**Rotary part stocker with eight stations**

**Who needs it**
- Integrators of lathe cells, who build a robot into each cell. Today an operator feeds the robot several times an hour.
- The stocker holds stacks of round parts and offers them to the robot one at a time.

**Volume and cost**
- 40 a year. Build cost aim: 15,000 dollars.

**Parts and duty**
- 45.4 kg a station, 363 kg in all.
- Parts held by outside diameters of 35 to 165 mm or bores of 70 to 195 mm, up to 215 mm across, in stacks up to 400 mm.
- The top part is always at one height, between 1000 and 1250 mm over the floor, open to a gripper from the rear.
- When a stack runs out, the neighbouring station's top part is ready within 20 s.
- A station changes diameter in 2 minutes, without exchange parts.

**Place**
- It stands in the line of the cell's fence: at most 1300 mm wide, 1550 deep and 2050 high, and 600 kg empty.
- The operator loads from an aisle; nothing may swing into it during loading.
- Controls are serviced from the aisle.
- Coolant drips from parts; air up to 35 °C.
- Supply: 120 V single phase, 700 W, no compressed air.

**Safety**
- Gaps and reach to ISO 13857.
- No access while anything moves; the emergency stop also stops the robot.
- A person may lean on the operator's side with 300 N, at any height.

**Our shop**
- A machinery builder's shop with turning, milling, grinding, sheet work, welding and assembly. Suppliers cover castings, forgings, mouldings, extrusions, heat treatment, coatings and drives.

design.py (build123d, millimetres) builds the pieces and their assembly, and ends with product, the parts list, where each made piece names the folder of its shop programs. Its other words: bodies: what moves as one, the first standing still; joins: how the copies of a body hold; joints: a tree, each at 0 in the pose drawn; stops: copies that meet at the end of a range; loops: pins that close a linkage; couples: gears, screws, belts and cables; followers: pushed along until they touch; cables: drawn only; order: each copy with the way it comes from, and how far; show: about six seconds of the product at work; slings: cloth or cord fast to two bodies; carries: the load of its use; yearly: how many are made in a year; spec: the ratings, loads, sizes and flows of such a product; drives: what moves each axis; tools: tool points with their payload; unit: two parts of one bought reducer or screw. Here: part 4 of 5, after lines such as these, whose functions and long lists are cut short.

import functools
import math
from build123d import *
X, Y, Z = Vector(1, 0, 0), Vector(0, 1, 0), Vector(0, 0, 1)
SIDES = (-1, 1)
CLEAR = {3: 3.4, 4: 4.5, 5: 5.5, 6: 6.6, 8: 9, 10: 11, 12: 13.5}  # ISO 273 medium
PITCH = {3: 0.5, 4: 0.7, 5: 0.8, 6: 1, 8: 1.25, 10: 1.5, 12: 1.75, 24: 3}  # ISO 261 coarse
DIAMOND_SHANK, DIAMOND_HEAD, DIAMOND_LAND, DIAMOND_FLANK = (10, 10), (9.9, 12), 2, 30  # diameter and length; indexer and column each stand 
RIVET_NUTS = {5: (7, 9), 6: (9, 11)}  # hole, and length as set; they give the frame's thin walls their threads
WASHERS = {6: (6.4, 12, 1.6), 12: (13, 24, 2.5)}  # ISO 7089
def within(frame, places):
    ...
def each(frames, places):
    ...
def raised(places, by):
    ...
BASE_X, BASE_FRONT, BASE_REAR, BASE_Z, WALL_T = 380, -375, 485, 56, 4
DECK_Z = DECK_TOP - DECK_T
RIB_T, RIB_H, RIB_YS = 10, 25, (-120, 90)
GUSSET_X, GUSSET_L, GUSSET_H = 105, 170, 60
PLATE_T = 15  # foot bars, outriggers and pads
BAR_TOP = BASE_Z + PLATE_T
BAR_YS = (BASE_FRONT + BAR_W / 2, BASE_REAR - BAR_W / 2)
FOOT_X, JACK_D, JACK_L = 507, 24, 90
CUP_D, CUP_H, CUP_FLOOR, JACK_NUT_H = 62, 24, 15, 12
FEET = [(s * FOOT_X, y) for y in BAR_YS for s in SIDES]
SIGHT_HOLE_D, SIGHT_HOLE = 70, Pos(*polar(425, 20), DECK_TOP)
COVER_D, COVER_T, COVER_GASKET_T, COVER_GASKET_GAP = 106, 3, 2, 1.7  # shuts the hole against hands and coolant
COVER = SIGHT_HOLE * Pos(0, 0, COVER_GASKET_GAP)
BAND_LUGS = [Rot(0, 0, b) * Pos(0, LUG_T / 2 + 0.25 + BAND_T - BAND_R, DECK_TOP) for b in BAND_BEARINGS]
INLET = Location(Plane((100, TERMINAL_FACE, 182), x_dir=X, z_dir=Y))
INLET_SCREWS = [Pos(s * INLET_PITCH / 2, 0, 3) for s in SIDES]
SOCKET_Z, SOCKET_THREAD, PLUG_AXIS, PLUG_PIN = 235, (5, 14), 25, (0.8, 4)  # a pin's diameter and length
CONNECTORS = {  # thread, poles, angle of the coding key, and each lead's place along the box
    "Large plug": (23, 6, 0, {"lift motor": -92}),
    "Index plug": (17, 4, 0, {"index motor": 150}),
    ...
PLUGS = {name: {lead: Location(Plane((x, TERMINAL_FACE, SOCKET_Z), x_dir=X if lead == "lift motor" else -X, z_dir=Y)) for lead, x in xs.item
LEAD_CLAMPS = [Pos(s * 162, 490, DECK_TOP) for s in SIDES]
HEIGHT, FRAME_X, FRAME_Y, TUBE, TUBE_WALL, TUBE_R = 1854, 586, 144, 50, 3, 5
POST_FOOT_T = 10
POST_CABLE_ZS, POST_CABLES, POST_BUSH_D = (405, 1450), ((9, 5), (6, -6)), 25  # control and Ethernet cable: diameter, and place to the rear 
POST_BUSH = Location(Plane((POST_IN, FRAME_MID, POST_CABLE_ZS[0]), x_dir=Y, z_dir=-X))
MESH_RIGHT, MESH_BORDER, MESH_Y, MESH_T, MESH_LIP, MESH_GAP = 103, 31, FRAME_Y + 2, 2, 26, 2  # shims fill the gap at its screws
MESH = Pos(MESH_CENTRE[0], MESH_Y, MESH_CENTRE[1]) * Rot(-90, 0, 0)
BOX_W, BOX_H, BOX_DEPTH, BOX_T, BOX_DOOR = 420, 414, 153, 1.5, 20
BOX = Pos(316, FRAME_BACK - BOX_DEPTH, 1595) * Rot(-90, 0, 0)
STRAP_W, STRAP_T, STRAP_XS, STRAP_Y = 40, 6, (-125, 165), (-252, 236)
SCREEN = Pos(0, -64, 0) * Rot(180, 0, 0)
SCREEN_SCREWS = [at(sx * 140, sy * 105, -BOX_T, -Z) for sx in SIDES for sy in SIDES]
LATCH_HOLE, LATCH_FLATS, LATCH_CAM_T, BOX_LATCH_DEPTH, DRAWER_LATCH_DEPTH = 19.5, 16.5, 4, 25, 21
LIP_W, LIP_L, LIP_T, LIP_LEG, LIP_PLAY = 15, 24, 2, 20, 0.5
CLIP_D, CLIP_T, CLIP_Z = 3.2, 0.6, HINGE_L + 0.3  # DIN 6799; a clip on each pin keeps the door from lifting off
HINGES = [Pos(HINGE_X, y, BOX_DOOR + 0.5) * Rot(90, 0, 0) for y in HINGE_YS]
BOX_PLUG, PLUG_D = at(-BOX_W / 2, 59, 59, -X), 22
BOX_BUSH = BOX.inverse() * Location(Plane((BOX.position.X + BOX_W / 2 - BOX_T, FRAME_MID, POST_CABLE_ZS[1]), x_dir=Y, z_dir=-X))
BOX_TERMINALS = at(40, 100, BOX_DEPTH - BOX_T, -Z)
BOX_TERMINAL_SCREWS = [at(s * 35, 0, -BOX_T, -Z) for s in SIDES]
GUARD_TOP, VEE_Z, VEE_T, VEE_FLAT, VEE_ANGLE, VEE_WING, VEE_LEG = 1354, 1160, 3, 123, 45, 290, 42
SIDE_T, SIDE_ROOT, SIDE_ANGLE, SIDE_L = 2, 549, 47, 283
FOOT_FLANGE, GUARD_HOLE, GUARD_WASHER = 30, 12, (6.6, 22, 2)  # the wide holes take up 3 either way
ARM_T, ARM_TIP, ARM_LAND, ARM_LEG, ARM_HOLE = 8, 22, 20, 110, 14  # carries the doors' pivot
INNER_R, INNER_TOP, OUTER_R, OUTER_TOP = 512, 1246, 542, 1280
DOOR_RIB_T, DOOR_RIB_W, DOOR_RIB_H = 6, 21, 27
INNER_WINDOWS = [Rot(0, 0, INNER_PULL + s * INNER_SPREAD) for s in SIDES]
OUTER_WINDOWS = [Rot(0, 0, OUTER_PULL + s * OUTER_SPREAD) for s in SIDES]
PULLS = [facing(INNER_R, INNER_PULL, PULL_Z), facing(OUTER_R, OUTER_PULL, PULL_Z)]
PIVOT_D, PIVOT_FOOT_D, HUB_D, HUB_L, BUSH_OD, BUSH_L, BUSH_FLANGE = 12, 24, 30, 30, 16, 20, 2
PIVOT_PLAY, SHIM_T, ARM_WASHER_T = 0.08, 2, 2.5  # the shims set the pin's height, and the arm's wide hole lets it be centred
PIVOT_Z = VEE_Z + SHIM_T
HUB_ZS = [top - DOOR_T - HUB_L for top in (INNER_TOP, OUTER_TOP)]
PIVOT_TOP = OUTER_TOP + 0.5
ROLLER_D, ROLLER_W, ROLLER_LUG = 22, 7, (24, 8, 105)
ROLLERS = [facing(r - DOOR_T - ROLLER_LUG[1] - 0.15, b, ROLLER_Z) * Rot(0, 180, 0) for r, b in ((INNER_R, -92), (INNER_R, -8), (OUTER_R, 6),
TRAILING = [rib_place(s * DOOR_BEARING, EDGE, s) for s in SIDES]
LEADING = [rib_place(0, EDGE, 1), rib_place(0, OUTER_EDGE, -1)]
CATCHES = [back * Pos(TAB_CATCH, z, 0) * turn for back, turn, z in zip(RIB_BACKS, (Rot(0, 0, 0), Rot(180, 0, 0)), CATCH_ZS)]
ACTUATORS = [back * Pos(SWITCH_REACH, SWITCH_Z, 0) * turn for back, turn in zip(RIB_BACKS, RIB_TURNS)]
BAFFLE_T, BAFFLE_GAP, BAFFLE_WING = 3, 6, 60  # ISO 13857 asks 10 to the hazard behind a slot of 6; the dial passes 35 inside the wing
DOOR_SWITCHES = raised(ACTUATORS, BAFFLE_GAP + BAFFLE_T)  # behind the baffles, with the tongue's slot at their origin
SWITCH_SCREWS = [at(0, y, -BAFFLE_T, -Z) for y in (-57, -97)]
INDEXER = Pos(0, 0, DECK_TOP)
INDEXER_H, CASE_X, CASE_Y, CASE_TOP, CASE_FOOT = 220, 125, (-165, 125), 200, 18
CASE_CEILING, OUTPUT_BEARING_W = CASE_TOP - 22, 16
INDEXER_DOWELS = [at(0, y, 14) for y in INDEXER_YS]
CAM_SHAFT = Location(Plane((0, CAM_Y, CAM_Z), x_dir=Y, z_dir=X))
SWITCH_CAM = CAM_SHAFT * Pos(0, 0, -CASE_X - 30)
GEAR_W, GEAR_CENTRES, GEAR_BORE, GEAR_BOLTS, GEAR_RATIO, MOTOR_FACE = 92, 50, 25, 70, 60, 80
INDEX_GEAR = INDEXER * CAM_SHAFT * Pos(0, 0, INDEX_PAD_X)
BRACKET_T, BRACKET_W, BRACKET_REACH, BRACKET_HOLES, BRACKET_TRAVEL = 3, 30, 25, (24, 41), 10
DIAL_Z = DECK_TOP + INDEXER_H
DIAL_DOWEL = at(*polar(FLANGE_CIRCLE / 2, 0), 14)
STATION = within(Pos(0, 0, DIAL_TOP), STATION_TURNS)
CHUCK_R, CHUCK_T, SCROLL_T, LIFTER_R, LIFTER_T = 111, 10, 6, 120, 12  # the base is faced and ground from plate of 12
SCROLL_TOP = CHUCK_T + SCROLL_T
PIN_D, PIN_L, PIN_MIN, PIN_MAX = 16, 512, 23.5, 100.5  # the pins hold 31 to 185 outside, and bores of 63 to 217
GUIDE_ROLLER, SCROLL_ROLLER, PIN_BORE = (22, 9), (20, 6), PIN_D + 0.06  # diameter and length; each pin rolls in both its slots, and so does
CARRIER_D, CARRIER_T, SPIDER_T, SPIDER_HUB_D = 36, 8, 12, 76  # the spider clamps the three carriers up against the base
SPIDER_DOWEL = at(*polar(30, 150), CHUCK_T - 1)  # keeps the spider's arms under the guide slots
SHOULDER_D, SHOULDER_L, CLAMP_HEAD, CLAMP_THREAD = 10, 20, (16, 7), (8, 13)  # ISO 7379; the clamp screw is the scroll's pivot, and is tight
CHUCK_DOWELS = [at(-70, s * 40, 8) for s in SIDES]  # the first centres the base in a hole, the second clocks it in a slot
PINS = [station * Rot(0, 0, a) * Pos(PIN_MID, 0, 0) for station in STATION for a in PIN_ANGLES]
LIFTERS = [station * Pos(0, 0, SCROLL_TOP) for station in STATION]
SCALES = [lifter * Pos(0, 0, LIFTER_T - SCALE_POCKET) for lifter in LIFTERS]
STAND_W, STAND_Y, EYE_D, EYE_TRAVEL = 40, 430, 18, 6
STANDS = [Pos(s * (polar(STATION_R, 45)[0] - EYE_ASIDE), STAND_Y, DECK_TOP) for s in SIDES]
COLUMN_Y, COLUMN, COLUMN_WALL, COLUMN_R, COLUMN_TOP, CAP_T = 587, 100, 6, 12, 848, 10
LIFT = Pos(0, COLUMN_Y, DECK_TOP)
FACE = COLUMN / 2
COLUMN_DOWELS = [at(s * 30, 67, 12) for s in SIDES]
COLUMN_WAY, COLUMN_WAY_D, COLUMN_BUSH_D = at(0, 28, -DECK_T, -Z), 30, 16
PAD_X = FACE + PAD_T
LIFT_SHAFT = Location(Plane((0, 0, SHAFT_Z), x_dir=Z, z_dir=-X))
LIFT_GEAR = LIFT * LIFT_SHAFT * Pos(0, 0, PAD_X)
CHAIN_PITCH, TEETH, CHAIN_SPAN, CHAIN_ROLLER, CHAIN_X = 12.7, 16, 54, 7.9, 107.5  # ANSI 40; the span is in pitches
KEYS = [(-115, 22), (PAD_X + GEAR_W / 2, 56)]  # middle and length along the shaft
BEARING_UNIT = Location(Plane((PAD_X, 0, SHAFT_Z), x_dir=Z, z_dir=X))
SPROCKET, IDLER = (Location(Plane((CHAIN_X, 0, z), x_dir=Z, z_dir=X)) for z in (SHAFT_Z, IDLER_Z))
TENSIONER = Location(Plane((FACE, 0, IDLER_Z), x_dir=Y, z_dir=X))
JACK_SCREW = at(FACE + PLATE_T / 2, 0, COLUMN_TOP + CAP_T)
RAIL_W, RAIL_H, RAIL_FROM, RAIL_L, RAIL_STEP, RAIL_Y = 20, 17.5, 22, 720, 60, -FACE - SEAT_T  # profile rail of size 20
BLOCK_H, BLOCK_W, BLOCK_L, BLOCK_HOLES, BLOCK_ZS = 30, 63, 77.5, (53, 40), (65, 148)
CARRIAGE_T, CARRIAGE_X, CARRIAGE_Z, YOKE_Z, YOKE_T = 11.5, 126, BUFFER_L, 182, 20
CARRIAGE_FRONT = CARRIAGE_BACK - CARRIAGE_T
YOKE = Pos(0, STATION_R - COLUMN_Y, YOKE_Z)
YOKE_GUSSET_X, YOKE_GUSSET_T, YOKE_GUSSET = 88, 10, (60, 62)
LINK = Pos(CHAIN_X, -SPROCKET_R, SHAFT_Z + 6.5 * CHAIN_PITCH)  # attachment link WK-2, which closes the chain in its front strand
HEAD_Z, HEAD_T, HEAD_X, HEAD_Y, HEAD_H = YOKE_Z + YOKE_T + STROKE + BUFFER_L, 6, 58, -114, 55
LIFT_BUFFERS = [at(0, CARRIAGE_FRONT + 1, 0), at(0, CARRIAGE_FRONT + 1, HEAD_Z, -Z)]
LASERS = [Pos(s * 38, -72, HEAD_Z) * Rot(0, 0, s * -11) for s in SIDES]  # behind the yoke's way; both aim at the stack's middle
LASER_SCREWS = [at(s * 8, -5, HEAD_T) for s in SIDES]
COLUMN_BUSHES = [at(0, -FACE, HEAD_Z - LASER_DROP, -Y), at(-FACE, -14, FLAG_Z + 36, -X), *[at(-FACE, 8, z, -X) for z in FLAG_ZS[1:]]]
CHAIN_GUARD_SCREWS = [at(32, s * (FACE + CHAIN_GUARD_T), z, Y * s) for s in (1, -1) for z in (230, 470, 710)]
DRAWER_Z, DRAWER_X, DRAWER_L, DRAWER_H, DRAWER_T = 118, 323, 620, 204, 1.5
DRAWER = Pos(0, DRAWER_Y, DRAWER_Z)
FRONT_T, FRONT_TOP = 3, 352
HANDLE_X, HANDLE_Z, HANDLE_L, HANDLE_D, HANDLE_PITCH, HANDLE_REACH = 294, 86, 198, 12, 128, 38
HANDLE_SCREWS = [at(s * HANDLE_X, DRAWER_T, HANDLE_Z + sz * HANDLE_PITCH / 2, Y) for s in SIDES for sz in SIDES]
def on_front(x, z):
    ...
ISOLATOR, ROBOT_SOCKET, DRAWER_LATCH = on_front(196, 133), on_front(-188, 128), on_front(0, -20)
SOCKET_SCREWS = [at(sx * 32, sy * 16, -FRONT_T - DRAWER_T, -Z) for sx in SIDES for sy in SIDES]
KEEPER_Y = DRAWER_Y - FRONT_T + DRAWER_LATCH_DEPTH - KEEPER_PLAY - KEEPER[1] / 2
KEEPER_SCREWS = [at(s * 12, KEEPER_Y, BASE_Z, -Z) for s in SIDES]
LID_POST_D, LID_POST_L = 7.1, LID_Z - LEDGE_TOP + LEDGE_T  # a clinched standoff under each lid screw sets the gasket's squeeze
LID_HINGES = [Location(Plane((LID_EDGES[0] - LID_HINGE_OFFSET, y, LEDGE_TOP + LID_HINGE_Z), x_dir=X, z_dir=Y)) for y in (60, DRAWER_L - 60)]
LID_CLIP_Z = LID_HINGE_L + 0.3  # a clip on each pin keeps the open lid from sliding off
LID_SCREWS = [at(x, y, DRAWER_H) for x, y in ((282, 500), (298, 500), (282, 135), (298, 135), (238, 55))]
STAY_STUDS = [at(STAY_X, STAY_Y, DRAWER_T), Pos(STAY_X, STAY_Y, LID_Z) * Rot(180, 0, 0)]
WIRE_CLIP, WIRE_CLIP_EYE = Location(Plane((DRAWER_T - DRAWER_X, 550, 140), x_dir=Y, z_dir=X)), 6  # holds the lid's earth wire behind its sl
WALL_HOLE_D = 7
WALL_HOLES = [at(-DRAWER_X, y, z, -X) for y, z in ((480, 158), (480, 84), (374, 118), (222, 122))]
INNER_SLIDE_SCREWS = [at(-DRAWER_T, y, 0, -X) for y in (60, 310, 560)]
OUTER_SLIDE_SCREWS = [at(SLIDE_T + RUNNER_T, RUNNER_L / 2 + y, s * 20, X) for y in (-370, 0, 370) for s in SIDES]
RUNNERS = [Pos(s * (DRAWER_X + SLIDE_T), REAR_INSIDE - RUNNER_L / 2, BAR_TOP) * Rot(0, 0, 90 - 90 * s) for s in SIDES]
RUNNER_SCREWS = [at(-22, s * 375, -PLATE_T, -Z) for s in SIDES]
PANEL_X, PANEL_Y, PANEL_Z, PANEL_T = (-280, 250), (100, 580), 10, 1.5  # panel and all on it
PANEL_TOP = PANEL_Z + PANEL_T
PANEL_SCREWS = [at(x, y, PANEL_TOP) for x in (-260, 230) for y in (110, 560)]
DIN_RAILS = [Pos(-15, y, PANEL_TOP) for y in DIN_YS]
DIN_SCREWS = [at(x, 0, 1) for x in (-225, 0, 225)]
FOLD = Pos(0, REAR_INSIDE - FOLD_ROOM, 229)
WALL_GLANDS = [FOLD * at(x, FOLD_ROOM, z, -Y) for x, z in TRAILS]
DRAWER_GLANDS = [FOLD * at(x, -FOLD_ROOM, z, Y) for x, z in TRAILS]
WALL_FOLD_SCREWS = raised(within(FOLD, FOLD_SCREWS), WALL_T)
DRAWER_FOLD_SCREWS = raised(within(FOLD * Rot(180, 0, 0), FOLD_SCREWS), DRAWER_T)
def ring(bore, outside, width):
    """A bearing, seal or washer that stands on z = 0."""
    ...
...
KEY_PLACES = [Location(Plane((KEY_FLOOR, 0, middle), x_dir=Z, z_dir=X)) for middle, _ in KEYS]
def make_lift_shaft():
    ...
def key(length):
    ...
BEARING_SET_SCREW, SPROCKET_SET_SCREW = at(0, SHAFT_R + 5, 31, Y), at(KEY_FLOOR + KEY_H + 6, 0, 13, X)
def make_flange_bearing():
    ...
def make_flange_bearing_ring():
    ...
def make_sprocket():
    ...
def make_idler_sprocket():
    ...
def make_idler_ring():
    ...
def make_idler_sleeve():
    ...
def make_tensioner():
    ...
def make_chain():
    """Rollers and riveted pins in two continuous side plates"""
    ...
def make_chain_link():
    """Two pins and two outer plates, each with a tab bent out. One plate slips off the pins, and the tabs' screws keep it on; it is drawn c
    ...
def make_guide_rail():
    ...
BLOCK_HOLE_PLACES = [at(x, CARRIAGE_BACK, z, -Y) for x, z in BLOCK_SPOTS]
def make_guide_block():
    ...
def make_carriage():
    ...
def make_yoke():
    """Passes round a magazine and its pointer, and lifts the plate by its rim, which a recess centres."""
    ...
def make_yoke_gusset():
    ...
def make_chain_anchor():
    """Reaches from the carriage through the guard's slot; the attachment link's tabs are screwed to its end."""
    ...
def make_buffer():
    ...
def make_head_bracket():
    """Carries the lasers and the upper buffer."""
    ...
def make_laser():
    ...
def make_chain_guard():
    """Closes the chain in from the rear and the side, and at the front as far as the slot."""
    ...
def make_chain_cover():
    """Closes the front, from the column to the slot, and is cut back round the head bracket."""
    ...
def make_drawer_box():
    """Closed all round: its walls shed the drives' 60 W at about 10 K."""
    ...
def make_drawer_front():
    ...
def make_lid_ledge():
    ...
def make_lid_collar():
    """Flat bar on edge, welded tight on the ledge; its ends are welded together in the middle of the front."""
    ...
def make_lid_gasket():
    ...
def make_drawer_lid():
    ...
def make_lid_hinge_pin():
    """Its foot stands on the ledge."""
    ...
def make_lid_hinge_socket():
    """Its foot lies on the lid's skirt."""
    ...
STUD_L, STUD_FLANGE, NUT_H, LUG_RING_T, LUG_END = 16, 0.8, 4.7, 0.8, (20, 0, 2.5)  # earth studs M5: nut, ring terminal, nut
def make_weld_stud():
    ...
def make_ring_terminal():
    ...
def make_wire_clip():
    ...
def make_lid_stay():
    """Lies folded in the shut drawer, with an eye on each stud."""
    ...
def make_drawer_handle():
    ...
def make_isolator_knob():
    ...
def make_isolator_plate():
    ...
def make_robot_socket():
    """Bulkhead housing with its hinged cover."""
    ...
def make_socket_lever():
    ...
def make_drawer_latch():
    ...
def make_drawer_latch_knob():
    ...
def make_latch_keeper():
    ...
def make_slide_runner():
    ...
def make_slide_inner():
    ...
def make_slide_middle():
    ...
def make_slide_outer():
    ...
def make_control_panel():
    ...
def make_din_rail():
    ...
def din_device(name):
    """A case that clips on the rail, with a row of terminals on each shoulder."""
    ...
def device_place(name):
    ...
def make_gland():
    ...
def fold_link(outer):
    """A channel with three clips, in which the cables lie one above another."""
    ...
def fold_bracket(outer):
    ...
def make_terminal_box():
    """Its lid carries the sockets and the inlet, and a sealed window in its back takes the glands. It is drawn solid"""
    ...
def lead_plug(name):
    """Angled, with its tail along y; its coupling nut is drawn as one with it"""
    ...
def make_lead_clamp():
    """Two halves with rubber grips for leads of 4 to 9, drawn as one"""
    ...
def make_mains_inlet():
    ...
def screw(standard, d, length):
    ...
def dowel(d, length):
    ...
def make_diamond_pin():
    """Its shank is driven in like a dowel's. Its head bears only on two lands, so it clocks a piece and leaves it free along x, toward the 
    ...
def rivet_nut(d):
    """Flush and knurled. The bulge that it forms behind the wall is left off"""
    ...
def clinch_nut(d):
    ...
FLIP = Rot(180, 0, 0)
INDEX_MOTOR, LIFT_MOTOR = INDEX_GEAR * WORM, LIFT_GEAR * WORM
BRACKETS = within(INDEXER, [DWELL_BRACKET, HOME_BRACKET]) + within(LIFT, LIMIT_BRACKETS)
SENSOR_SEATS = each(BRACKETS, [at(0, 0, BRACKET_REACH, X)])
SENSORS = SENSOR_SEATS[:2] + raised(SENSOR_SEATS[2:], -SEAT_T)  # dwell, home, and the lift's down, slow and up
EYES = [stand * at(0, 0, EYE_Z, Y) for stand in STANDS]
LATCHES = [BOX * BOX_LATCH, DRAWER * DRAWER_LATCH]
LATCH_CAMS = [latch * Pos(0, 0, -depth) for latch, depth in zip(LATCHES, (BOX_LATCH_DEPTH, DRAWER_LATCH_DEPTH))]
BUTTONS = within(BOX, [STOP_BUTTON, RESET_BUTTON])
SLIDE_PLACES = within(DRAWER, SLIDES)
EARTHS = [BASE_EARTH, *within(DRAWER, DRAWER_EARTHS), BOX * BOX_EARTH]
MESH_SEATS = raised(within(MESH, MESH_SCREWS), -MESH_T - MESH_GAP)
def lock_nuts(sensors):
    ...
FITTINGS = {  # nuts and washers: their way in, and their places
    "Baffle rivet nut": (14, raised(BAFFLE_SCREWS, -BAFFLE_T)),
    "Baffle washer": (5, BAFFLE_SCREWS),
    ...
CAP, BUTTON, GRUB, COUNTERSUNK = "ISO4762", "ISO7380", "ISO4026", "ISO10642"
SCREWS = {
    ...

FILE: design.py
    "Idler screw": (CAP, 12, 65, raised(FITTINGS["Idler washer"][1], WASHERS[12][2])),
    "Jack screw": (CAP, 8, 40, [LIFT * JACK_SCREW]),
    "Chain guard screw": (BUTTON, 5, 8, within(LIFT, CHAIN_GUARD_SCREWS)),
    "Handle screw": (CAP, 4, 12, within(DRAWER, HANDLE_SCREWS)),
    "Socket screw": (BUTTON, 4, 10, within(DRAWER * ROBOT_SOCKET, SOCKET_SCREWS)),
    "Keeper screw": (CAP, 5, 25, KEEPER_SCREWS),
    "Lid screw": (BUTTON, 4, 8, within(DRAWER, LID_SCREWS)),
    "Inner slide screw": (BUTTON, 5, 8, each(SLIDE_PLACES, INNER_SLIDE_SCREWS)),
    "Outer slide screw": (BUTTON, 4, 8, each(SLIDE_PLACES, OUTER_SLIDE_SCREWS)),
    "Runner screw": (CAP, 6, 25, each(RUNNERS, RUNNER_SCREWS)),
    "Panel screw": (BUTTON, 5, 8, within(DRAWER, PANEL_SCREWS)),
    "DIN rail screw": (BUTTON, 4, 6, each(within(DRAWER, DIN_RAILS), DIN_SCREWS)),
    "Cable arm screw": (BUTTON, 5, 10, WALL_FOLD_SCREWS + DRAWER_FOLD_SCREWS),
}
DOWELS = {  # placed by their upper ends
    "Indexer dowel": (10, 24, within(INDEXER, INDEXER_DOWELS[1:])),
    "Column dowel": (10, 24, within(LIFT, COLUMN_DOWELS[1:])),
    "Dial dowel": (10, 24, [Pos(0, 0, DIAL_Z) * DIAL_DOWEL]),
    "Magazine dowel": (6, 20, each(STATION, CHUCK_DOWELS)),
    "Spider dowel": (6, 24, each(STATION, [SPIDER_DOWEL])),
}
DIAMOND_PINS = [frame * Location(Plane((spot.position.X, spot.position.Y, 0), x_dir=centring.position - spot.position, z_dir=Z))
                for frame, (spot, centring) in ((INDEXER, INDEXER_DOWELS), (LIFT, COLUMN_DOWELS))]


def copies(places, shape):
    return [place * shape for place in places]


def screws(name):
    return copies(SCREWS[name][3], screw(*SCREWS[name][:3]))


def dowels(name):
    d, length, places = DOWELS[name]
    return copies(each(places, [Pos(0, 0, -length)]), dowel(d, length))


def plugs(name):
    return copies(PLUGS[name].values(), lead_plug(name))


def fittings(name, shape):
    return copies(FITTINGS[name][1], shape)


def along(frame, *heights):
    return [frame * Pos(0, 0, z) for z in heights]


if __name__ == "__main__":
    home = Location()
    gearbox, wheel, wheel_bearing, wheel_seal = make_gearbox(), make_worm_wheel(), ring(35, 62, 9), ring(35, 62, 7)
    motor_bearing, stator = ring(17, 40, 12), ring(55, 90, STATOR[1] - STATOR[0])
    legend, contacts, sensor = make_legend_plate(), make_contact_block(), barrel_sensor(12, 12, 40)
    assembly = Compound(children=[
        home * make_deck(),  # Deck-1
        COVER * make_deck_cover(),  # Deck cover-1
        SIGHT_HOLE * cover_disc(COVER_GASKET_T, SIGHT_HOLE_D),  # Cover gasket-1
        *copies([Pos(s * (BASE_X - WALL_T / 2), 0, 0) for s in SIDES], make_base_side()),  # Base side
        home * make_base_rear(),  # Base rear-1
        Pos(0, BAR_YS[0], BASE_Z) * make_front_foot_bar(),  # Front foot bar-1
        Pos(0, BAR_YS[1], BASE_Z) * make_rear_foot_bar(),  # Rear foot bar-1
        *copies([Pos(0, y, DECK_Z) for y in RIB_YS], make_deck_rib()),  # Deck rib
        *copies([Pos(s * GUSSET_X, BASE_REAR, DECK_Z) for s in SIDES], make_deck_gusset()),  # Deck gusset
        *copies([Pos(0, 0, DECK_Z - PLATE_T / 2) * Rot(0, 90 - 90 * s, 0) for s in SIDES], make_outrigger()),  # Outrigger
        *copies(BAND_LUGS, make_band_lug()),  # Band lug
        home * make_rim_band(),  # Rim band-1
        *copies([Pos(x, y, 0) for x, y in FEET], make_floor_cup()),  # Floor cup
        *copies([Pos(x, y, CUP_FLOOR + JACK_L) for x, y in FEET], screw(CAP, JACK_D, JACK_L)),  # Levelling screw
        *copies([Pos(x, y, BASE_Z - JACK_NUT_H) for x, y in FEET], thin_nut(JACK_D, 36, JACK_NUT_H)),  # Levelling nut
        home * make_terminal_box(),  # Terminal box-1
        INLET * make_mains_inlet(),  # Mains inlet-1
        *plugs("Large plug"),  # Large plug
        *plugs("Index plug"),  # Index plug
        *plugs("Operator plug"),  # Operator plug
        *plugs("Small plug"),  # Small plug
        *plugs("Lock plug"),  # Lock plug
        *plugs("Dwell plug"),  # Dwell plug
        *plugs("Ethernet plug"),  # Ethernet plug
        *plugs("Down plug"),  # Down plug
        *plugs("Slow plug"),  # Slow plug
        *plugs("Up plug"),  # Up plug
        *copies(LEAD_CLAMPS, make_lead_clamp()),  # Lead clamp
        LIFT * COLUMN_WAY * cable_bush(COLUMN_WAY_D, 12),  # Deck bush-1

        home * make_left_post(),  # Left post-1
        home * make_right_post(),  # Right post-1
        home * make_top_rail(),  # Top rail-1
        home * make_lower_rail(),  # Lower rail-1
        *copies([Pos(0, 0, DECK_Z + POST_FOOT_T / 2) * Rot(0, 90 - 90 * s, 0) for s in SIDES], make_post_foot()),  # Post foot
        POST_BUSH * cable_bush(POST_BUSH_D, TUBE_WALL + 2, POST_CABLES),  # Post bush-1
        *fittings("Baffle rivet nut", rivet_nut(6)),  # Baffle rivet nut
        *fittings("Mesh rivet nut", rivet_nut(5)),  # Mesh rivet nut
        *fittings("Guard rivet nut", rivet_nut(6)),  # Guard rivet nut
        MESH * make_mesh_frame(),  # Mesh frame-1
        MESH * Pos(0, 0, MESH_T) * make_mesh(),  # Mesh-1
        *copies(MESH_SEATS, ring(CLEAR[5], 14, MESH_GAP)),  # Mesh shim

        BOX * make_operator_box(),  # Operator box-1
        BOX * make_operator_door(),  # Operator door-1
        BOX * Pos(BOX_W / 2 - BOX_T, 0, BOX_LATCH_DEPTH - LIP_PLAY - LIP_T) * make_latch_lip(),  # Latch lip-1
        *copies([BOX * Pos(x, 0, 0) for x in STRAP_XS], make_box_strap()),  # Box strap
        *copies(within(BOX, HINGES), make_hinge_pin()),  # Hinge pin
        *copies(within(BOX, HINGES), make_hinge_socket()),  # Hinge socket
        *copies(raised(within(BOX, HINGES), CLIP_Z), make_hinge_clip()),  # Hinge clip
        BOX * SCREEN * make_touch_screen(),  # Touch screen-1
        BOX * SCREEN * make_screen_glass(),  # Screen glass-1
        BOX * SCREEN * make_screen_gasket(),  # Screen gasket-1
        BUTTONS[0] * make_stop_button(),  # Stop button-1
        BUTTONS[0] * legend,  # Stop legend-1
        BUTTONS[1] * make_reset_button(),  # Reset button-1
        BUTTONS[1] * make_reset_lens(),  # Reset lens-1
        BUTTONS[1] * legend,  # Reset legend-1
        BUTTONS[0] * Pos(0, 0, -BOX_T) * contacts,  # Stop contact block-1
        BUTTONS[1] * Pos(0, 0, -BOX_T) * contacts,  # Reset contact block-1
        LATCHES[0] * make_box_latch(),  # Box latch-1
        LATCHES[0] * make_box_latch_spindle(),  # Box latch spindle-1
        *copies(LATCH_CAMS, make_latch_cam()),  # Latch cam
        *copies([latch * Pos(0, 0, -t) * FLIP for latch, t in zip(LATCHES, (BOX_T, FRONT_T))], thin_nut(19, 24, 5)),  # Latch nut
        *copies(each(LATCH_CAMS, [Pos(0, 0, -LATCH_CAM_T - 0.8)]), ring(4.3, 9, 0.8)),  # Latch washer
        BOX * BOX_PLUG * blanking_plug(PLUG_D, BOX_T),  # Blanking plug-1
        BOX * BOX_TERMINALS * make_box_terminals(),  # Box terminals-1
        BOX * BOX_BUSH * cable_bush(POST_BUSH_D, 16, POST_CABLES),  # Box bush-1

        home * make_vee_guard(),  # Vee guard-1
        home * make_left_side_guard(),  # Left side guard-1
        home * make_right_side_guard(),  # Right side guard-1
        *copies([Pos(0, 0, GUARD_TOP + SIDE_T / 2) * Rot(0, 90 - 90 * s, 0) for s in SIDES], make_guard_roof()),  # Guard roof
        home * make_left_baffle(),  # Left baffle-1
        home * make_right_baffle(),  # Right baffle-1
        *fittings("Baffle washer", ring(*WASHERS[6])),  # Baffle washer
        home * make_pivot_arm(),  # Pivot arm-1
        home * make_inner_roof(),  # Inner roof-1
        *fittings("Guard washer", ring(*GUARD_WASHER)),  # Guard washer
        Pos(0, 0, VEE_Z) * ring(10.5, PIVOT_FOOT_D + 2, SHIM_T),  # Pivot shim-1
        Pos(0, 0, VEE_Z - ARM_T - ARM_WASHER_T) * ring(10.5, 30, ARM_WASHER_T),  # Arm washer-1
        Pos(0, 0, PIVOT_Z) * make_pivot_pin(),  # Pivot pin-1
        Pos(0, 0, PIVOT_TOP) * ring(6.4, 18, 1.6),  # Pivot washer-1

        home * make_left_door_skin(),  # Left door skin-1
        home * make_right_door_skin(),  # Right door skin-1
        home * make_left_door_roof(),  # Left door roof-1
        home * make_right_door_roof(),  # Right door roof-1
        TRAILING[0] * make_left_trailing_rib(),  # Left trailing rib-1
        LEADING[0] * make_left_leading_rib(),  # Left leading rib-1
        TRAILING[1] * make_right_trailing_rib(),  # Right trailing rib-1
        LEADING[1] * make_right_leading_rib(),  # Right leading rib-1
        *copies(along(home, *HUB_ZS), make_door_hub()),  # Door hub
        *copies(along(home, *HUB_ZS), make_pivot_bush()),  # Pivot bush
        *copies(ROLLERS, make_roller_lug()),  # Roller lug
        *copies(ROLLERS, make_roller_stud()),  # Roller stud
        *copies(ROLLERS, make_roller()),  # Roller
        *copies(INNER_WINDOWS, make_left_pane()),  # Left pane
        *copies(OUTER_WINDOWS, make_right_pane()),  # Right pane
        *copies(INNER_WINDOWS, glazing_strip(INNER_R)),  # Left glazing strip
        *copies(OUTER_WINDOWS, glazing_strip(OUTER_R)),  # Right glazing strip
        *copies(PULLS, make_door_pull()),  # Door pull
        *copies(CATCHES, make_door_catch()),  # Door catch
        *copies(each(CATCHES, [Pos(0, 0, -DOOR_RIB_T) * FLIP]), thin_nut(5, 8, 2.5)),  # Catch nut
        *copies(DOOR_SWITCHES, make_door_switch()),  # Door switch
        *copies(ACTUATORS, make_door_tongue()),  # Door tongue

        INDEXER * make_indexer_housing(),  # Indexer housing-1

        INDEXER * make_indexer_output(),  # Indexer output-1
        INDEXER * CAM_SHAFT * make_indexer_cam(),  # Indexer cam-1
        INDEXER * Pos(0, 0, CASE_CEILING) * ring(150, 190, OUTPUT_BEARING_W),  # Output bearing-1
        INDEXER * Pos(0, 0, CASE_CEILING + OUTPUT_BEARING_W) * ring(150, 190, 6),  # Output seal-1
        *copies(along(INDEXER * CAM_SHAFT, 7 - CASE_X, CASE_X - 24), ring(30, 62, 17)),  # Cam bearing
        *copies(along(INDEXER * CAM_SHAFT, -CASE_X, CASE_X - 7), ring(30, 62, 7)),  # Cam seal
        INDEXER * SWITCH_CAM * make_switching_cam(),  # Switching cam-1
        INDEX_GEAR * gearbox,  # Index gearbox-1
        INDEX_GEAR * wheel,  # Index worm wheel-1
        *copies(along(INDEX_GEAR, 10, GEAR_W - 19), wheel_bearing),  # Index wheel bearing
        *copies(along(INDEX_GEAR, 3, GEAR_W - 10), wheel_seal),  # Index wheel seal
        INDEX_MOTOR * make_index_motor(),  # Index motor-1
        INDEX_MOTOR * Pos(0, 0, STATOR[0]) * stator,  # Index stator-1
        INDEX_MOTOR * make_index_rotor(),  # Index rotor-1
        *copies(along(INDEX_MOTOR, *MOTOR_BEARINGS), motor_bearing),  # Index motor bearing
        *copies(BRACKETS, make_sensor_bracket()),  # Sensor bracket
        *copies(SENSORS, sensor),  # Proximity sensor
        *copies(lock_nuts(SENSOR_SEATS), thin_nut(12, 18, 6)),  # Sensor nut
        *copies(STANDS, make_sensor_stand()),  # Sensor stand
        *copies(EYES, barrel_sensor(EYE_D, 22, 55)),  # Station sensor
        *copies(lock_nuts(EYES), thin_nut(EYE_D, 24, 5)),  # Station sensor nut

        Pos(0, 0, DIAL_Z) * make_dial(),  # Dial-1
        *copies(STATION, make_magazine_base()),  # Magazine base
        *copies(each(STATION, [Pos(0, 0, CHUCK_T)]), make_scroll_plate()),  # Scroll plate
        *copies(raised(STATION, -CARRIER_T), make_clamp_spider()),  # Clamp spider
        *copies(raised(STATION, SCROLL_TOP), make_clamp_screw()),  # Clamp screw
        *copies(PINS, make_pin_carrier()),  # Pin carrier
        *copies(PINS, make_pin()),  # Pin
        *copies(PINS, ring(PIN_BORE, *GUIDE_ROLLER)),  # Guide roller
        *copies(raised(PINS, GUIDE_ROLLER[1]), ring(PIN_BORE, *SCROLL_ROLLER)),  # Scroll roller
        *copies(LIFTERS, make_lifter_plate()),  # Lifter plate
        *copies(SCALES, make_scale()),  # Scale

        LIFT * make_column(),  # Column-1
        LIFT * make_rail_seat(),  # Rail seat-1
        LIFT * make_column_foot(),  # Column foot-1
        LIFT * Pos(0, 0, COLUMN_TOP) * make_column_cap(),  # Column cap-1
        LIFT * LIFT_SHAFT * Pos(0, 0, FACE) * make_drive_pad(),  # Drive pad-1
        LIFT * LIFT_SHAFT * Pos(0, 0, -PAD_X) * make_bearing_pad(),  # Bearing pad-1
        *copies(within(LIFT, COLUMN_BUSHES), cable_bush(COLUMN_BUSH_D, COLUMN_WALL)),  # Column bush
        LIFT * LIFT_SHAFT * make_lift_shaft(),  # Lift shaft-1
        LIFT * LIFT_SHAFT * KEY_PLACES[0] * key(KEYS[0][1]),  # Sprocket key-1
        LIFT * LIFT_SHAFT * KEY_PLACES[1] * key(KEYS[1][1]),  # Gearbox key-1
        LIFT * BEARING_UNIT * make_flange_bearing(),  # Flange bearing-1
        LIFT * BEARING_UNIT * make_flange_bearing_ring(),  # Flange bearing ring-1
        LIFT * SPROCKET * make_sprocket(),  # Sprocket-1
        LIFT * IDLER * make_idler_sprocket(),  # Idler sprocket-1
        LIFT * IDLER * make_idler_ring(),  # Idler ring-1
        LIFT * TENSIONER * Pos(0, 0, PLATE_T) * make_idler_sleeve(),  # Idler sleeve-1
        LIFT * TENSIONER * make_tensioner(),  # Tensioner-1
        *fittings("Tensioner washer", ring(*WASHERS[6])),  # Tensioner washer
        *fittings("Idler washer", ring(*WASHERS[12])),  # Idler washer
        LIFT * SPROCKET * make_chain(),  # Chain-1
        LIFT * make_chain_guard(),  # Chain guard-1
        LIFT * make_chain_cover(),  # Chain cover-1
        LIFT * make_guide_rail(),  # Guide rail-1
        *copies(along(LIFT, *BLOCK_ZS), make_guide_block()),  # Guide block
        LIFT * make_carriage(),  # Carriage-1
        LIFT * YOKE * make_yoke(),  # Yoke-1
        *copies([LIFT * Pos(s * YOKE_GUSSET_X, CARRIAGE_FRONT, YOKE_Z) for s in SIDES], make_yoke_gusset()),  # Yoke gusset
        LIFT * make_chain_anchor(),  # Chain anchor-1
        LIFT * LINK * make_chain_link(),  # Chain link-1
        *copies(within(LIFT, LIFT_BUFFERS), make_buffer()),  # Buffer
        LIFT * make_head_bracket(),  # Head bracket-1
        *copies(within(LIFT, LASERS), make_laser()),  # Laser
        LIFT_GEAR * gearbox,  # Lift gearbox-1
        LIFT_GEAR * wheel,  # Lift worm wheel-1
        *copies(along(LIFT_GEAR, 10, GEAR_W - 19), wheel_bearing),  # Lift wheel bearing
        *copies(along(LIFT_GEAR, 3, GEAR_W - 10), wheel_seal),  # Lift wheel seal
        LIFT_MOTOR * make_lift_motor(),  # Lift motor-1
        LIFT_MOTOR * Pos(0, 0, STATOR[0]) * stator,  # Lift stator-1
        LIFT_MOTOR * make_lift_rotor(),  # Lift rotor-1
        LIFT_MOTOR * make_lift_brake(),  # Lift brake-1
        *copies(along(LIFT_MOTOR, *MOTOR_BEARINGS), motor_bearing),  # Lift motor bearing

        DRAWER * make_drawer_box(),  # Drawer box-1
        DRAWER * make_drawer_front(),  # Drawer front-1
        DRAWER * make_lid_ledge(),  # Lid ledge-1
        DRAWER * make_lid_collar(),  # Lid collar-1
        *copies(raised(within(DRAWER, LID_SCREWS), -DRAWER_T - LID_POST_L), ring(4, LID_POST_D, LID_POST_L)),  # Lid standoff
        DRAWER * make_lid_gasket(),  # Lid gasket-1
        DRAWER * make_drawer_lid(),  # Drawer lid-1
        *copies(within(DRAWER, LID_HINGES), make_lid_hinge_pin()),  # Lid hinge pin
        *copies(within(DRAWER, LID_HINGES), make_lid_hinge_socket()),  # Lid hinge socket
        *copies(raised(within(DRAWER, LID_HINGES), LID_CLIP_Z), make_hinge_clip()),  # Lid hinge clip
        *copies(EARTHS, make_weld_stud()),  # Earth stud
        *copies(within(DRAWER, STAY_STUDS), make_weld_stud()),  # Stay stud
        DRAWER * make_lid_stay(),  # Lid stay-1
        DRAWER * WIRE_CLIP * make_wire_clip(),  # Wire clip-1
        *fittings("Stay nut", thin_nut(5, 8, NUT_H)),  # Stay nut
        *fittings("Earth nut", thin_nut(5, 8, NUT_H)),  # Earth nut
        *fittings("Ring terminal", make_ring_terminal()),  # Ring terminal
        *copies([DRAWER * on_front(s * HANDLE_X, HANDLE_Z) for s in SIDES], make_drawer_handle()),  # Drawer handle
        DRAWER * ISOLATOR * Rot(0, 0, -10) * make_isolator_knob(),  # Isolator knob-1
        DRAWER * ISOLATOR * make_isolator_plate(),  # Isolator plate-1
        DRAWER * ISOLATOR * Pos(0, 0, -FRONT_T - DRAWER_T) * contact_block(50, 56, 66),  # Isolator-1
        DRAWER * ROBOT_SOCKET * make_robot_socket(),  # Robot socket-1
        DRAWER * ROBOT_SOCKET * make_socket_lever(),  # Socket lever-1
        *copies(within(DRAWER, WALL_HOLES), blanking_plug(WALL_HOLE_D, DRAWER_T)),  # Wall plug
        LATCHES[1] * make_drawer_latch(),  # Drawer latch-1
        LATCHES[1] * make_drawer_latch_knob(),  # Drawer latch knob-1
        Pos(0, KEEPER_Y, BAR_TOP) * make_latch_keeper(),  # Latch keeper-1
        *copies(RUNNERS, make_slide_runner()),  # Slide runner
        *fittings("Runner nut", clinch_nut(6)),  # Runner nut
        *copies(SLIDE_PLACES, make_slide_outer()),  # Slide outer
        *copies(SLIDE_PLACES, make_slide_middle()),  # Slide middle
        *copies(SLIDE_PLACES, make_slide_inner()),  # Slide inner
        DRAWER * make_control_panel(),  # Control panel-1
        *copies(each(within(DRAWER, PANEL_SCREWS), [Pos(0, 0, -PANEL_TOP)]), ring(5, 7.1, PANEL_Z)),  # Standoff
        *copies(within(DRAWER, DIN_RAILS), make_din_rail()),  # DIN rail
        *fittings("DIN rail nut", clinch_nut(4)),  # DIN rail nut
        device_place("Breaker") * din_device("Breaker"),  # Breaker-1
        *copies([device_place("Contactor 1"), device_place("Contactor 2")], din_device("Contactor 1")),  # Contactor
        device_place("Power supply") * din_device("Power supply"),  # Power supply-1
        *copies([device_place("Stop relay"), device_place("Guard relay")], din_device("Stop relay")),  # Safety relay
        device_place("Input and output module") * din_device("Input and output module"),  # Input and output module-1
        device_place("DC drive") * din_device("DC drive"),  # DC drive-1
        device_place("Inverter") * din_device("Inverter"),  # Inverter-1
        device_place("Brake relay") * din_device("Brake relay"),  # Brake relay-1
        device_place("Lock timer") * din_device("Lock timer"),  # Lock timer-1
        device_place("Terminal strip") * din_device("Terminal strip"),  # Terminal strip-1
        *copies(WALL_GLANDS + DRAWER_GLANDS, make_gland()),  # Gland
        *copies(each(raised(WALL_GLANDS, -WALL_T) + raised(DRAWER_GLANDS, -DRAWER_T), [FLIP]), thin_nut(20, 26, 5)),  # Gland nut
        FOLD * fold_bracket(False),  # Wall bracket-1
        FOLD * fold_link(True),  # Rear link-1
        FOLD * FLIP * fold_link(False),  # Front link-1
        FOLD * FLIP * fold_bracket(True),  # Drawer bracket-1

        *screws("Band screw"),  # Band screw
        *screws("Lug screw"),  # Lug screw
        *screws("Cover screw"),  # Cover screw
        *screws("Post screw"),  # Post screw
        *screws("Terminal box screw"),  # Terminal box screw
        *screws("Lead clamp screw"),  # Lead clamp screw
        *screws("Inlet screw"),  # Inlet screw
        *screws("Mesh screw"),  # Mesh screw
        *screws("Box screw"),  # Box screw
        *screws("Strap screw"),  # Strap screw
        *screws("Screen screw"),  # Screen screw
        *screws("Box terminal screw"),  # Box terminal screw
        *screws("Latch screw"),  # Latch screw
        *screws("Guard screw"),  # Guard screw
        *screws("Pivot screw"),  # Pivot screw
        *screws("Pivot cap screw"),  # Pivot cap screw
        *screws("Baffle screw"),  # Baffle screw
        *screws("Switch screw"),  # Switch screw
        *screws("Tongue screw"),  # Tongue screw
        *screws("Indexer screw"),  # Indexer screw
        *screws("Gearmotor screw"),  # Gearmotor screw
        *screws("Bracket screw"),  # Bracket screw
        *screws("Cam set screw"),  # Cam set screw
        *screws("Stand screw"),  # Stand screw
        *screws("Dial screw"),  # Dial screw
        *screws("Magazine screw"),  # Magazine screw
        *screws("Pin screw"),  # Pin screw
        *screws("Notch screw"),  # Notch screw
        *screws("Scale screw"),  # Scale screw
        *screws("Column screw"),  # Column screw
        *screws("Rail screw"),  # Rail screw
        *screws("Carriage screw"),  # Carriage screw
        *screws("Anchor screw"),  # Anchor screw
        *screws("Link screw"),  # Link screw
        *screws("Flag screw"),  # Flag screw
        *screws("Head screw"),  # Head screw
        *screws("Laser screw"),  # Laser screw
        *screws("Bearing screw"),  # Bearing screw
        *screws("Bearing set screw"),  # Bearing set screw
        *screws("Sprocket set screw"),  # Sprocket set screw
        *screws("Tensioner screw"),  # Tensioner screw
        *screws("Idler screw"),  # Idler screw
        *screws("Jack screw"),  # Jack screw
        *screws("Chain guard screw"),  # Chain guard screw
        *screws("Handle screw"),  # Handle screw
        *screws("Socket screw"),  # Socket screw
        *screws("Keeper screw"),  # Keeper screw
        *screws("Lid screw"),  # Lid screw
        *screws("Inner slide screw"),  # Inner slide screw
        *screws("Outer slide screw"),  # Outer slide screw
        *screws("Runner screw"),  # Runner screw
        *screws("Panel screw"),  # Panel screw
        *screws("DIN rail screw"),  # DIN rail screw
        *screws("Cable arm screw"),  # Cable arm screw
        *dowels("Indexer dowel"),  # Indexer dowel
        *dowels("Column dowel"),  # Column dowel
        *copies(DIAMOND_PINS, make_diamond_pin()),  # Diamond pin
        *dowels("Dial dowel"),  # Dial dowel
        *dowels("Magazine dowel"),  # Magazine dowel
        *dowels("Spider dowel"),  # Spider dowel
    ])


# ================================================================ product
def named(name, *numbers):
    return [f"{name}-{k}" for k in numbers]


def first(name, count, after=0):
    return named(name, *range(after + 1, after + count + 1))


SMALL_PARTS = {**SCREWS, **DOWELS, **FITTINGS}


def every(name):
    return first(name, len(SMALL_PARTS[name][-1]))


def ones(*names):
    return [f"{name}-1" for name in names]


def pairs(*names):
    return [copy for name in names for copy in first(name, 2)]


def point(place, x=0, y=0, z=0):
    return list((place * Pos(x, y, z)).position)


def way(place, direction=Z):
    return list((place * Pos(direction)).position - place.position)


BLUE, GREY, PALE, BLACK = "#4069b8 paint", "#d9dfe4 paint", "#c2c8cd paint", "black paint"
S235, S355, DC01, FREE, C45, CRMO = "mild steel S235", "structural steel S355", "steel DC01", "free-cutting steel 11SMnPb30", "steel C45", "alloy steel 42CrMo4"
MADE = [
    (S235, BLUE, ["Deck", "Base side", "Base rear", "Front foot bar", "Rear foot bar", "Deck rib", "Deck gusset", "Outrigger", "Band lug", "Rim band",
                  "Left post", "Right post", "Top rail", "Lower rail", "Post foot", "Box strap", "Vee guard", "Left baffle", "Right baffle", "Pivot arm", "Drawer front",
                  "Column", "Rail seat", "Column foot", "Column cap", "Drive pad", "Bearing pad"]),
    (DC01, BLUE, ["Left side guard", "Right side guard", "Guard roof", "Inner roof", "Chain guard", "Chain cover"]),
    (DC01, BLACK, ["Mesh frame"]),
    (DC01, GREY, ["Operator box", "Operator door", "Latch lip", "Left door skin", "Right door skin", "Left door roof", "Right door roof"]),
    (S235, GREY, ["Left trailing rib", "Left leading rib", "Right trailing rib", "Right leading rib", "Door hub", "Roller lug"]),
    (DC01, PALE, ["Drawer box", "Lid ledge", "Drawer lid"]),
    (S235, PALE, ["Lid collar"]),
    (S235, "zinc steel", ["Deck cover", "Sensor bracket", "Sensor stand", "Head bracket", "Slide runner", "Latch keeper", "Switching cam"]),
    ("galvanised steel DX51D", "zinc steel", ["Control panel"]),
    (S235, "blackened steel", ["Dial", "Carriage", "Yoke", "Yoke gusset", "Chain anchor", "Tensioner"]),
    (S355, "blackened steel", ["Magazine base", "Clamp spider"]),
    (FREE, "blackened steel", ["Floor cup", "Pivot pin", "Idler sleeve", "Pin carrier"]),
    (C45, "blackened steel", ["Lift shaft"]),
    (CRMO, "chrome", ["Pin"]),
    ("aluminium 6061-T6", "#5d5957 anodised aluminium", ["Lifter plate", "Scroll plate"]),
    ("ABS", "white plastic", ["Scale"]),
    ("PC", "clear", ["Left pane", "Right pane"]),
]


def thread(d, start, end, male=False, pitch=None):
    return {"male": male, "d": d, "pitch": pitch or PITCH[d], "from": list(start), "to": list(end)}


def taps(places, d, depth, start=0):
    return [thread(d, point(place, z=-start), point(place, z=-start - depth)) for place in places]


def axial(d, z0, z1, male=False, pitch=None):
    return [thread(d, (0, 0, z0), (0, 0, z1), male, pitch)]


def bought(name, finish, material, grams, threads=None):
    return {"bought": name, "finish": finish, "material": material, "grams": grams, **({"threads": threads} if threads else {})}


def gearmotor(prefix, name):
    return {f"{prefix} gearbox": bought(name, "#9aa3ab paint", "aluminium", 1900), f"{prefix} worm wheel": bought(name, "bronze", "phosphor bronze", 950),
            f"{prefix} wheel bearing": bought(name, "steel", "steel", 110), f"{prefix} wheel seal": bought(name, "black rubber", "steel", 25),
            f"{prefix} motor": bought(name, "#3a3d40 paint", "aluminium", 1700), f"{prefix} stator": bought(name, "copper", "steel", 2200),
            f"{prefix} rotor": bought(name, "steel", "steel", 2100), f"{prefix} motor bearing": bought(name, "steel", "steel", 65)}


INDEXER_NAME = "cam index gearbox, 8 stops, 270 degree motion, flange output 300 N m"
INDEX_DRIVE = "DC motor 90 V 250 W 1750 rpm on a worm gearbox 60:1, size 50, hollow shaft 25"
LIFT_DRIVE = "three-phase motor 230 V 180 W 1700 rpm with spring-applied brake 4 N m, on a worm gearbox 60:1, size 50, hollow shaft 25"
SLIDE_NAME, SCREEN_NAME = "telescopic ball slide 76 x 19 x 810, full extension, 200 kg a pair", "colour touch screen with controller and Ethernet, 24 V 15 W"
ROLLER_NAME, UNIT_NAME, IDLER_NAME = "sealed stud track roller 22 x 7, M8", "sealed flange bearing unit UCF 205, bore 25, holes 70 x 70", "idler sprocket ANSI 40, 16 teeth, with sealed ball bearing"
BOX_LATCH_NAME, DRAWER_LATCH_NAME, RESET_NAME = "quarter-turn latch, slotted insert", "quarter-turn latch, recessed knob", "guarded push button head 22 mm, red"
ARM_NAME = "folding cable arm for a drawer, 900 of travel, with clips for four cables"
SOCKET_NAME = "bulkhead socket, 24 poles, 24 V, with cover and lever"
PLUG_RATINGS = {"Large plug": ("power insert with leading earth, 630 V 20 A", 130), "Index plug": ("power insert with leading earth, 630 V 14 A", 70), "Operator plug": ("signal insert, 60 V 7 A", 150),
                "Small plug": ("A-coded, 60 V 4 A", 18), "Lock plug": ("A-coded, 30 V 2 A", 18), "Dwell plug": ("B-coded, 60 V 4 A", 18), "Ethernet plug": ("D-coded, shielded", 22),
                "Down plug": ("A-coded, 30 V 3 A", 8), "Slow plug": ("B-coded, 30 V 3 A", 8), "Up plug": ("A-coded, 30 V 3 A", 8)}  # with their grams
BARREL, LATCH_TAP = axial(22, 0, -16, True, 1), lambda depth: axial(4, -depth - LATCH_CAM_T, 10 - depth - LATCH_CAM_T)
PIECES = {
    **{name: {"folder": name.lower().replace(" ", "_"), "material": material, "finish": finish} for material, finish, names in MADE for name in names},
    **{name: {"bought": f"{standard} M{d}x{length}", "finish": "blackened steel"} for name, (standard, d, length, _) in SCREWS.items()},
    **{name: {"bought": f"ISO2338 {d}x{length}"} for name, (d, length, _) in DOWELS.items()},
    **{name: {"bought": "{} M{}x{}".format(*SCREWS[name][:3])} for name in ("Post screw", "Notch screw", "Scale screw", "Pivot cap screw", "Cover screw", "Switch screw", "Tongue screw")},
    "Diamond pin": bought("hardened and ground diamond dowel pin, shank {} m6 x {}, head {} x {}".format(*DIAMOND_SHANK, *DIAMOND_HEAD), "steel", "steel", 10),
    "Levelling screw": bought("socket cap screw M24 x 90, 12.9", "blackened steel", "steel", 480, axial(JACK_D, 0, -JACK_L, True)),
    "Levelling nut": {"bought": f"ISO4035 M{JACK_D}", "finish": "blackened steel"},
    **{f"{name} rivet nut": bought(f"flush knurled rivet nut M{d}", "zinc steel", "steel", grams, axial(d, -TUBE_WALL, -RIVET_NUTS[d][1])) for name, d, grams in (("Mesh", 5, 1.5), ("Guard", 6, 3.5), ("Baffle", 6, 3.5))},
    **{f"{name} washer": {"bought": f"ISO7089 M{d}"} for name, d in (("Baffle", 6), ("Tensioner", 6), ("Idler", 12))},
    "Runner nut": {"bought": "CLINCH M6"},
    "DIN rail nut": {"bought": "CLINCH M4"},
    **{f"{use} stud": bought("weld stud M5 x 16, masked for the coat", "copper", S235, 2.5, axial(5, STUD_FLANGE, STUD_L, True)) for use in ("Earth", "Stay")},
    "Lid stay": bought("lanyard of braided polyester cord 3 x 460, with two eyes M5", "black fabric", "fabric", 6),
    **{f"{use} nut": {"bought": "ISO4032 M5"} for use in ("Earth", "Stay")},
    "Ring terminal": bought("crimp ring terminal M5 for an earth wire of 2.5 mm2", "nickel", "copper", 2),
    "Wire clip": bought("self-adhesive cable clamp 19 x 19 for a wire of 3.5", "white plastic", "PA6", 1),
    "Clamp screw": bought("shoulder screw ISO 7379, 10 x 20, M8, 12.9", "blackened steel", "steel", 27, axial(CLAMP_THREAD[0], -SHOULDER_L, -SHOULDER_L - CLAMP_THREAD[1], True)),
    **{f"{slot} roller": bought(f"sintered bronze bush {PIN_D} x {d} x {length}, oiled", "bronze", "sintered bronze", grams) for slot, (d, length), grams in (("Guide", GUIDE_ROLLER, 11), ("Scroll", SCROLL_ROLLER, 5))},
    "Guard washer": bought("extra large washer ISO 7094, M6", "zinc steel", "steel", 5),
    "Mesh shim": bought("laminated shim ring 5.5 x 14 x 2", "steel", "steel", 2),
    "Terminal box": bought("terminal box 560 x 150 x 90, IP65, with terminals, earth bar, Ethernet coupler and coded sockets", "grey plastic", "PC V0", 2400,
                           taps(within(INLET, INLET_SCREWS), 4, 8, 3)
                           + [thread(d, *[point(socket, z=z) for z in SOCKET_THREAD], True, 1) for name, (d, *_) in CONNECTORS.items() for socket in PLUGS[name].values()]),
    **{name: bought(f"angled plug M{d}, {poles} poles, {PLUG_RATINGS[name][0]}, IP67", *(("nickel", "zinc") if d > 12 else ("black plastic", "TPU")), PLUG_RATINGS[name][1], axial(d, *SOCKET_THREAD, pitch=1))
       for name, (d, poles, *_) in CONNECTORS.items()},
    "Cover gasket": bought(f"flat NBR gasket {SIGHT_HOLE_D} x {COVER_D} x {COVER_GASKET_T}, four holes", "black rubber", "rubber NBR", 12),
    "Lead clamp": bought("split clamp for four leads of 4 to 9", "black plastic", "PA6", 25),
    "Mains inlet": bought("flanged mains inlet NEMA L5-15, 125 V 15 A, with gasket", "white plastic", "PA6 V0", 90),
    **{name: bought(f"rubber cable bush for a hole of {d} x {length}", "black rubber", "rubber EPDM", grams) for name, d, length, grams in
       (("Deck bush", COLUMN_WAY_D, 12, 3), ("Column bush", COLUMN_BUSH_D, COLUMN_WALL, 1))},
    **{name: bought(f"split rubber strain relief bush for a hole of {POST_BUSH_D} x {length} and two cables", "black rubber", "rubber EPDM", grams) for name, length, grams in (("Post bush", 5, 3), ("Box bush", 16, 8))},
    "Mesh": bought("welded wire mesh, wire 3, pitch 27, cut to size", BLACK, S235, 890),
    "Hinge pin": bought("weld-on hinge 8 x 40, half with the grooved pin", "blackened steel", S235, 11),
    "Hinge socket": bought("weld-on hinge 8 x 40, socket half", "blackened steel", S235, 8),
    **{name: {"bought": f"DIN6799 {CLIP_D}"} for name in ("Hinge clip", "Lid hinge clip")},
    "Touch screen": bought(SCREEN_NAME, "black plastic", "PC-ABS V0", 1500, taps(SCREEN_SCREWS, 4, 7.2, BOX_T)),
    "Screen glass": bought(SCREEN_NAME, "#4d5866 plastic", "glass", 110),
    "Screen gasket": bought(SCREEN_NAME, "light grey rubber", "silicone", 9),
    "Stop button": bought("emergency stop button 22 mm, mushroom 40, latching", "#d0281e plastic", "PA6 V0", 45, BARREL),
    "Stop legend": bought("emergency stop legend plate 60", "#f0cf1e plastic", "PVC", 3),
    "Reset button": bought(RESET_NAME, "chrome", "zinc", 50, BARREL),
    "Reset lens": bought(RESET_NAME, "#b8443c plastic", "PC", 5),
    "Reset legend": bought("legend plate 60", "black plastic", "PVC", 3),
    **{f"{name} contact block": bought(f"contact block, {poles}, 24 V 2 A, on a screw collar", "dark grey plastic", "PA6 V0", 40, axial(22, 0, -17, pitch=1))
       for name, poles in (("Stop", "four poles, normally closed"), ("Reset", "normally open"))},
    "Box latch": bought(BOX_LATCH_NAME, "black plastic", "zinc", 35, axial(19, 0, -BOX_LATCH_DEPTH, True, 1)),
    "Box latch spindle": bought(BOX_LATCH_NAME, "blackened steel", "zinc", 20, LATCH_TAP(BOX_LATCH_DEPTH)),
    "Drawer latch": bought(DRAWER_LATCH_NAME, "black plastic", "PA6-GF30", 150, axial(19, 0, -DRAWER_LATCH_DEPTH, True, 1)),
    "Drawer latch knob": bought(DRAWER_LATCH_NAME, "black plastic", "zinc", 90, LATCH_TAP(DRAWER_LATCH_DEPTH)),
    "Latch cam": bought("cam 24 for a quarter-turn latch", "zinc steel", "steel", 14),
    "Latch nut": bought("lock nut M19 x 1", "zinc steel", "steel", 8, axial(19, 0, 5, pitch=1)),
    "Latch washer": {"bought": "ISO7089 M4"},
    **{name: bought(f"snap-in blanking plug for a hole of {d}", "black plastic", "PA6", grams) for name, d, grams in (("Blanking plug", PLUG_D, 2), ("Wall plug", WALL_HOLE_D, 0.3))},
    "Box terminals": bought("terminal block, 16 poles, 24 V, with Ethernet coupler", "grey plastic", "PA6 V0", 80, taps(BOX_TERMINAL_SCREWS, 4, 10, BOX_T)),
    "Pivot washer": bought("large washer ISO 7093, M6", "zinc steel", "steel", 3),
    "Arm washer": bought("large washer ISO 7093, M10", "zinc steel", "steel", 12),
    "Pivot shim": bought("laminated shim ring 10.5 x 26 x 2", "steel", "steel", 7),
    "Pivot bush": bought("flanged sintered bronze bush 12 x 16 x 22", "bronze", "sintered bronze", 17),
    "Roller stud": bought(ROLLER_NAME, "steel", "steel", 10, axial(8, 0, -ROLLER_LUG[1], True)),
    "Roller": bought(ROLLER_NAME, "blackened steel", "steel", 16),
    **{name: bought("self-locking glazing strip, H section 20 x 10, cut to length", "black rubber", "rubber EPDM", 250) for name in ("Left glazing strip", "Right glazing strip")},
    "Door pull": bought("snap-in recessed pull 127 x 50", "black plastic", "ABS", 32),
    "Door catch": bought("damped magnetic door catch, 30 N, on a stud M5", "black plastic", "PA6", 16, axial(5, 0, -10, True)),
    "Catch nut": {"bought": "ISO4035 M5", "finish": "blackened steel"},
    "Buffer": bought("polyurethane buffer 20 x 25, 90 Shore A, on a steel stud M6", "black rubber", "rubber", 14, axial(6, 0, -10, True)),
    "Door switch": bought("safety interlock switch with guard locking, 1000 N, spring-locked, released by 24 V 5 W or by key, two channels for door and lock", "dark grey plastic", "PBT-GF30", 300,
                          taps(SWITCH_SCREWS, 5, 9, BAFFLE_T)),
    "Door tongue": bought("angled tongue for an interlock switch, door radius 200 or more", "stainless steel", "stainless steel 304", 18),
    "Indexer housing": bought(INDEXER_NAME, "#4f6f96 paint", "cast iron", 27000, taps(INDEXER_PAD_HOLES, 8, 17) + taps(INDEXER_BRACKET_HOLES, 5, 8.5, BRACKET_T)),
    "Indexer output": bought(INDEXER_NAME, "steel", "steel", 11000, taps(FLANGE_HOLES, 10, 18)),
    "Indexer cam": bought(INDEXER_NAME, "steel", "steel", 9000),
    "Output bearing": bought(INDEXER_NAME, "steel", "steel", 1050),  # four-point contact
    "Output seal": bought(INDEXER_NAME, "black rubber", "steel", 90),
    "Cam bearing": bought(INDEXER_NAME, "steel", "steel", 230),  # taper rollers, 30206
    "Cam seal": bought(INDEXER_NAME, "black rubber", "steel", 25),
    **gearmotor("Index", INDEX_DRIVE),
    **gearmotor("Lift", LIFT_DRIVE),
    "Lift brake": bought(LIFT_DRIVE, "zinc steel", "steel", 1100),
    "Proximity sensor": bought("inductive sensor M12, range 4, 24 V", "nickel", "brass", 25, axial(12, -11, 23, True, 1)),
    "Sensor nut": {"bought": "ISO4035 M12x1"},
    "Station sensor": bought("laser sensor M18 with background suppression, 300 mm, spot 1 mm, 24 V", "nickel", "brass", 50, axial(EYE_D, -21, 28, True, 1)),
    "Station sensor nut": bought("lock nut M18 x 1", "black plastic", "PA6", 2, axial(EYE_D, 0, 5, pitch=1)),
    "Sprocket key": bought("parallel key DIN 6885 A 8 x 7 x 22", "steel", "steel", 9),
    "Gearbox key": bought("parallel key DIN 6885 A 8 x 7 x 56", "steel", "steel", 24),
    "Flange bearing": bought(UNIT_NAME, "#3c5a48 paint", "cast iron", 680),

    "Flange bearing ring": bought(UNIT_NAME, "steel", "steel", 130, taps([BEARING_SET_SCREW], 5, 4.5, 0.5)),
    "Sprocket": bought("sprocket ANSI 40, 16 hardened teeth, bore 25 with keyway", "blackened steel", "steel", 320, taps([SPROCKET_SET_SCREW], 6, 7, -1.5)),
    "Idler sprocket": bought(IDLER_NAME, "blackened steel", "steel", 190),
    "Idler ring": bought(IDLER_NAME, "steel", "steel", 45),
    "Chain": bought(f"roller chain ANSI 40, {2 * CHAIN_SPAN + TEETH - 1} links", "blackened steel", "steel", 960),
    "Chain link": bought("connecting link ANSI 40 with bent attachments WK-2", "blackened steel", "steel", 15),
    "Guide rail": bought(f"profile rail, size 20, {RAIL_L} long, hardened and ground", "steel", "steel", 1590),
    "Guide block": bought("sealed flanged ball block for a profile rail of size 20", "steel", "steel", 400, taps(BLOCK_HOLE_PLACES, 6, 10)),
    "Laser": bought("laser sensor with background suppression, 300 mm, 24 V", "#20242a plastic", "ABS", 30, taps(LASER_SCREWS, 3, 7, HEAD_T)),
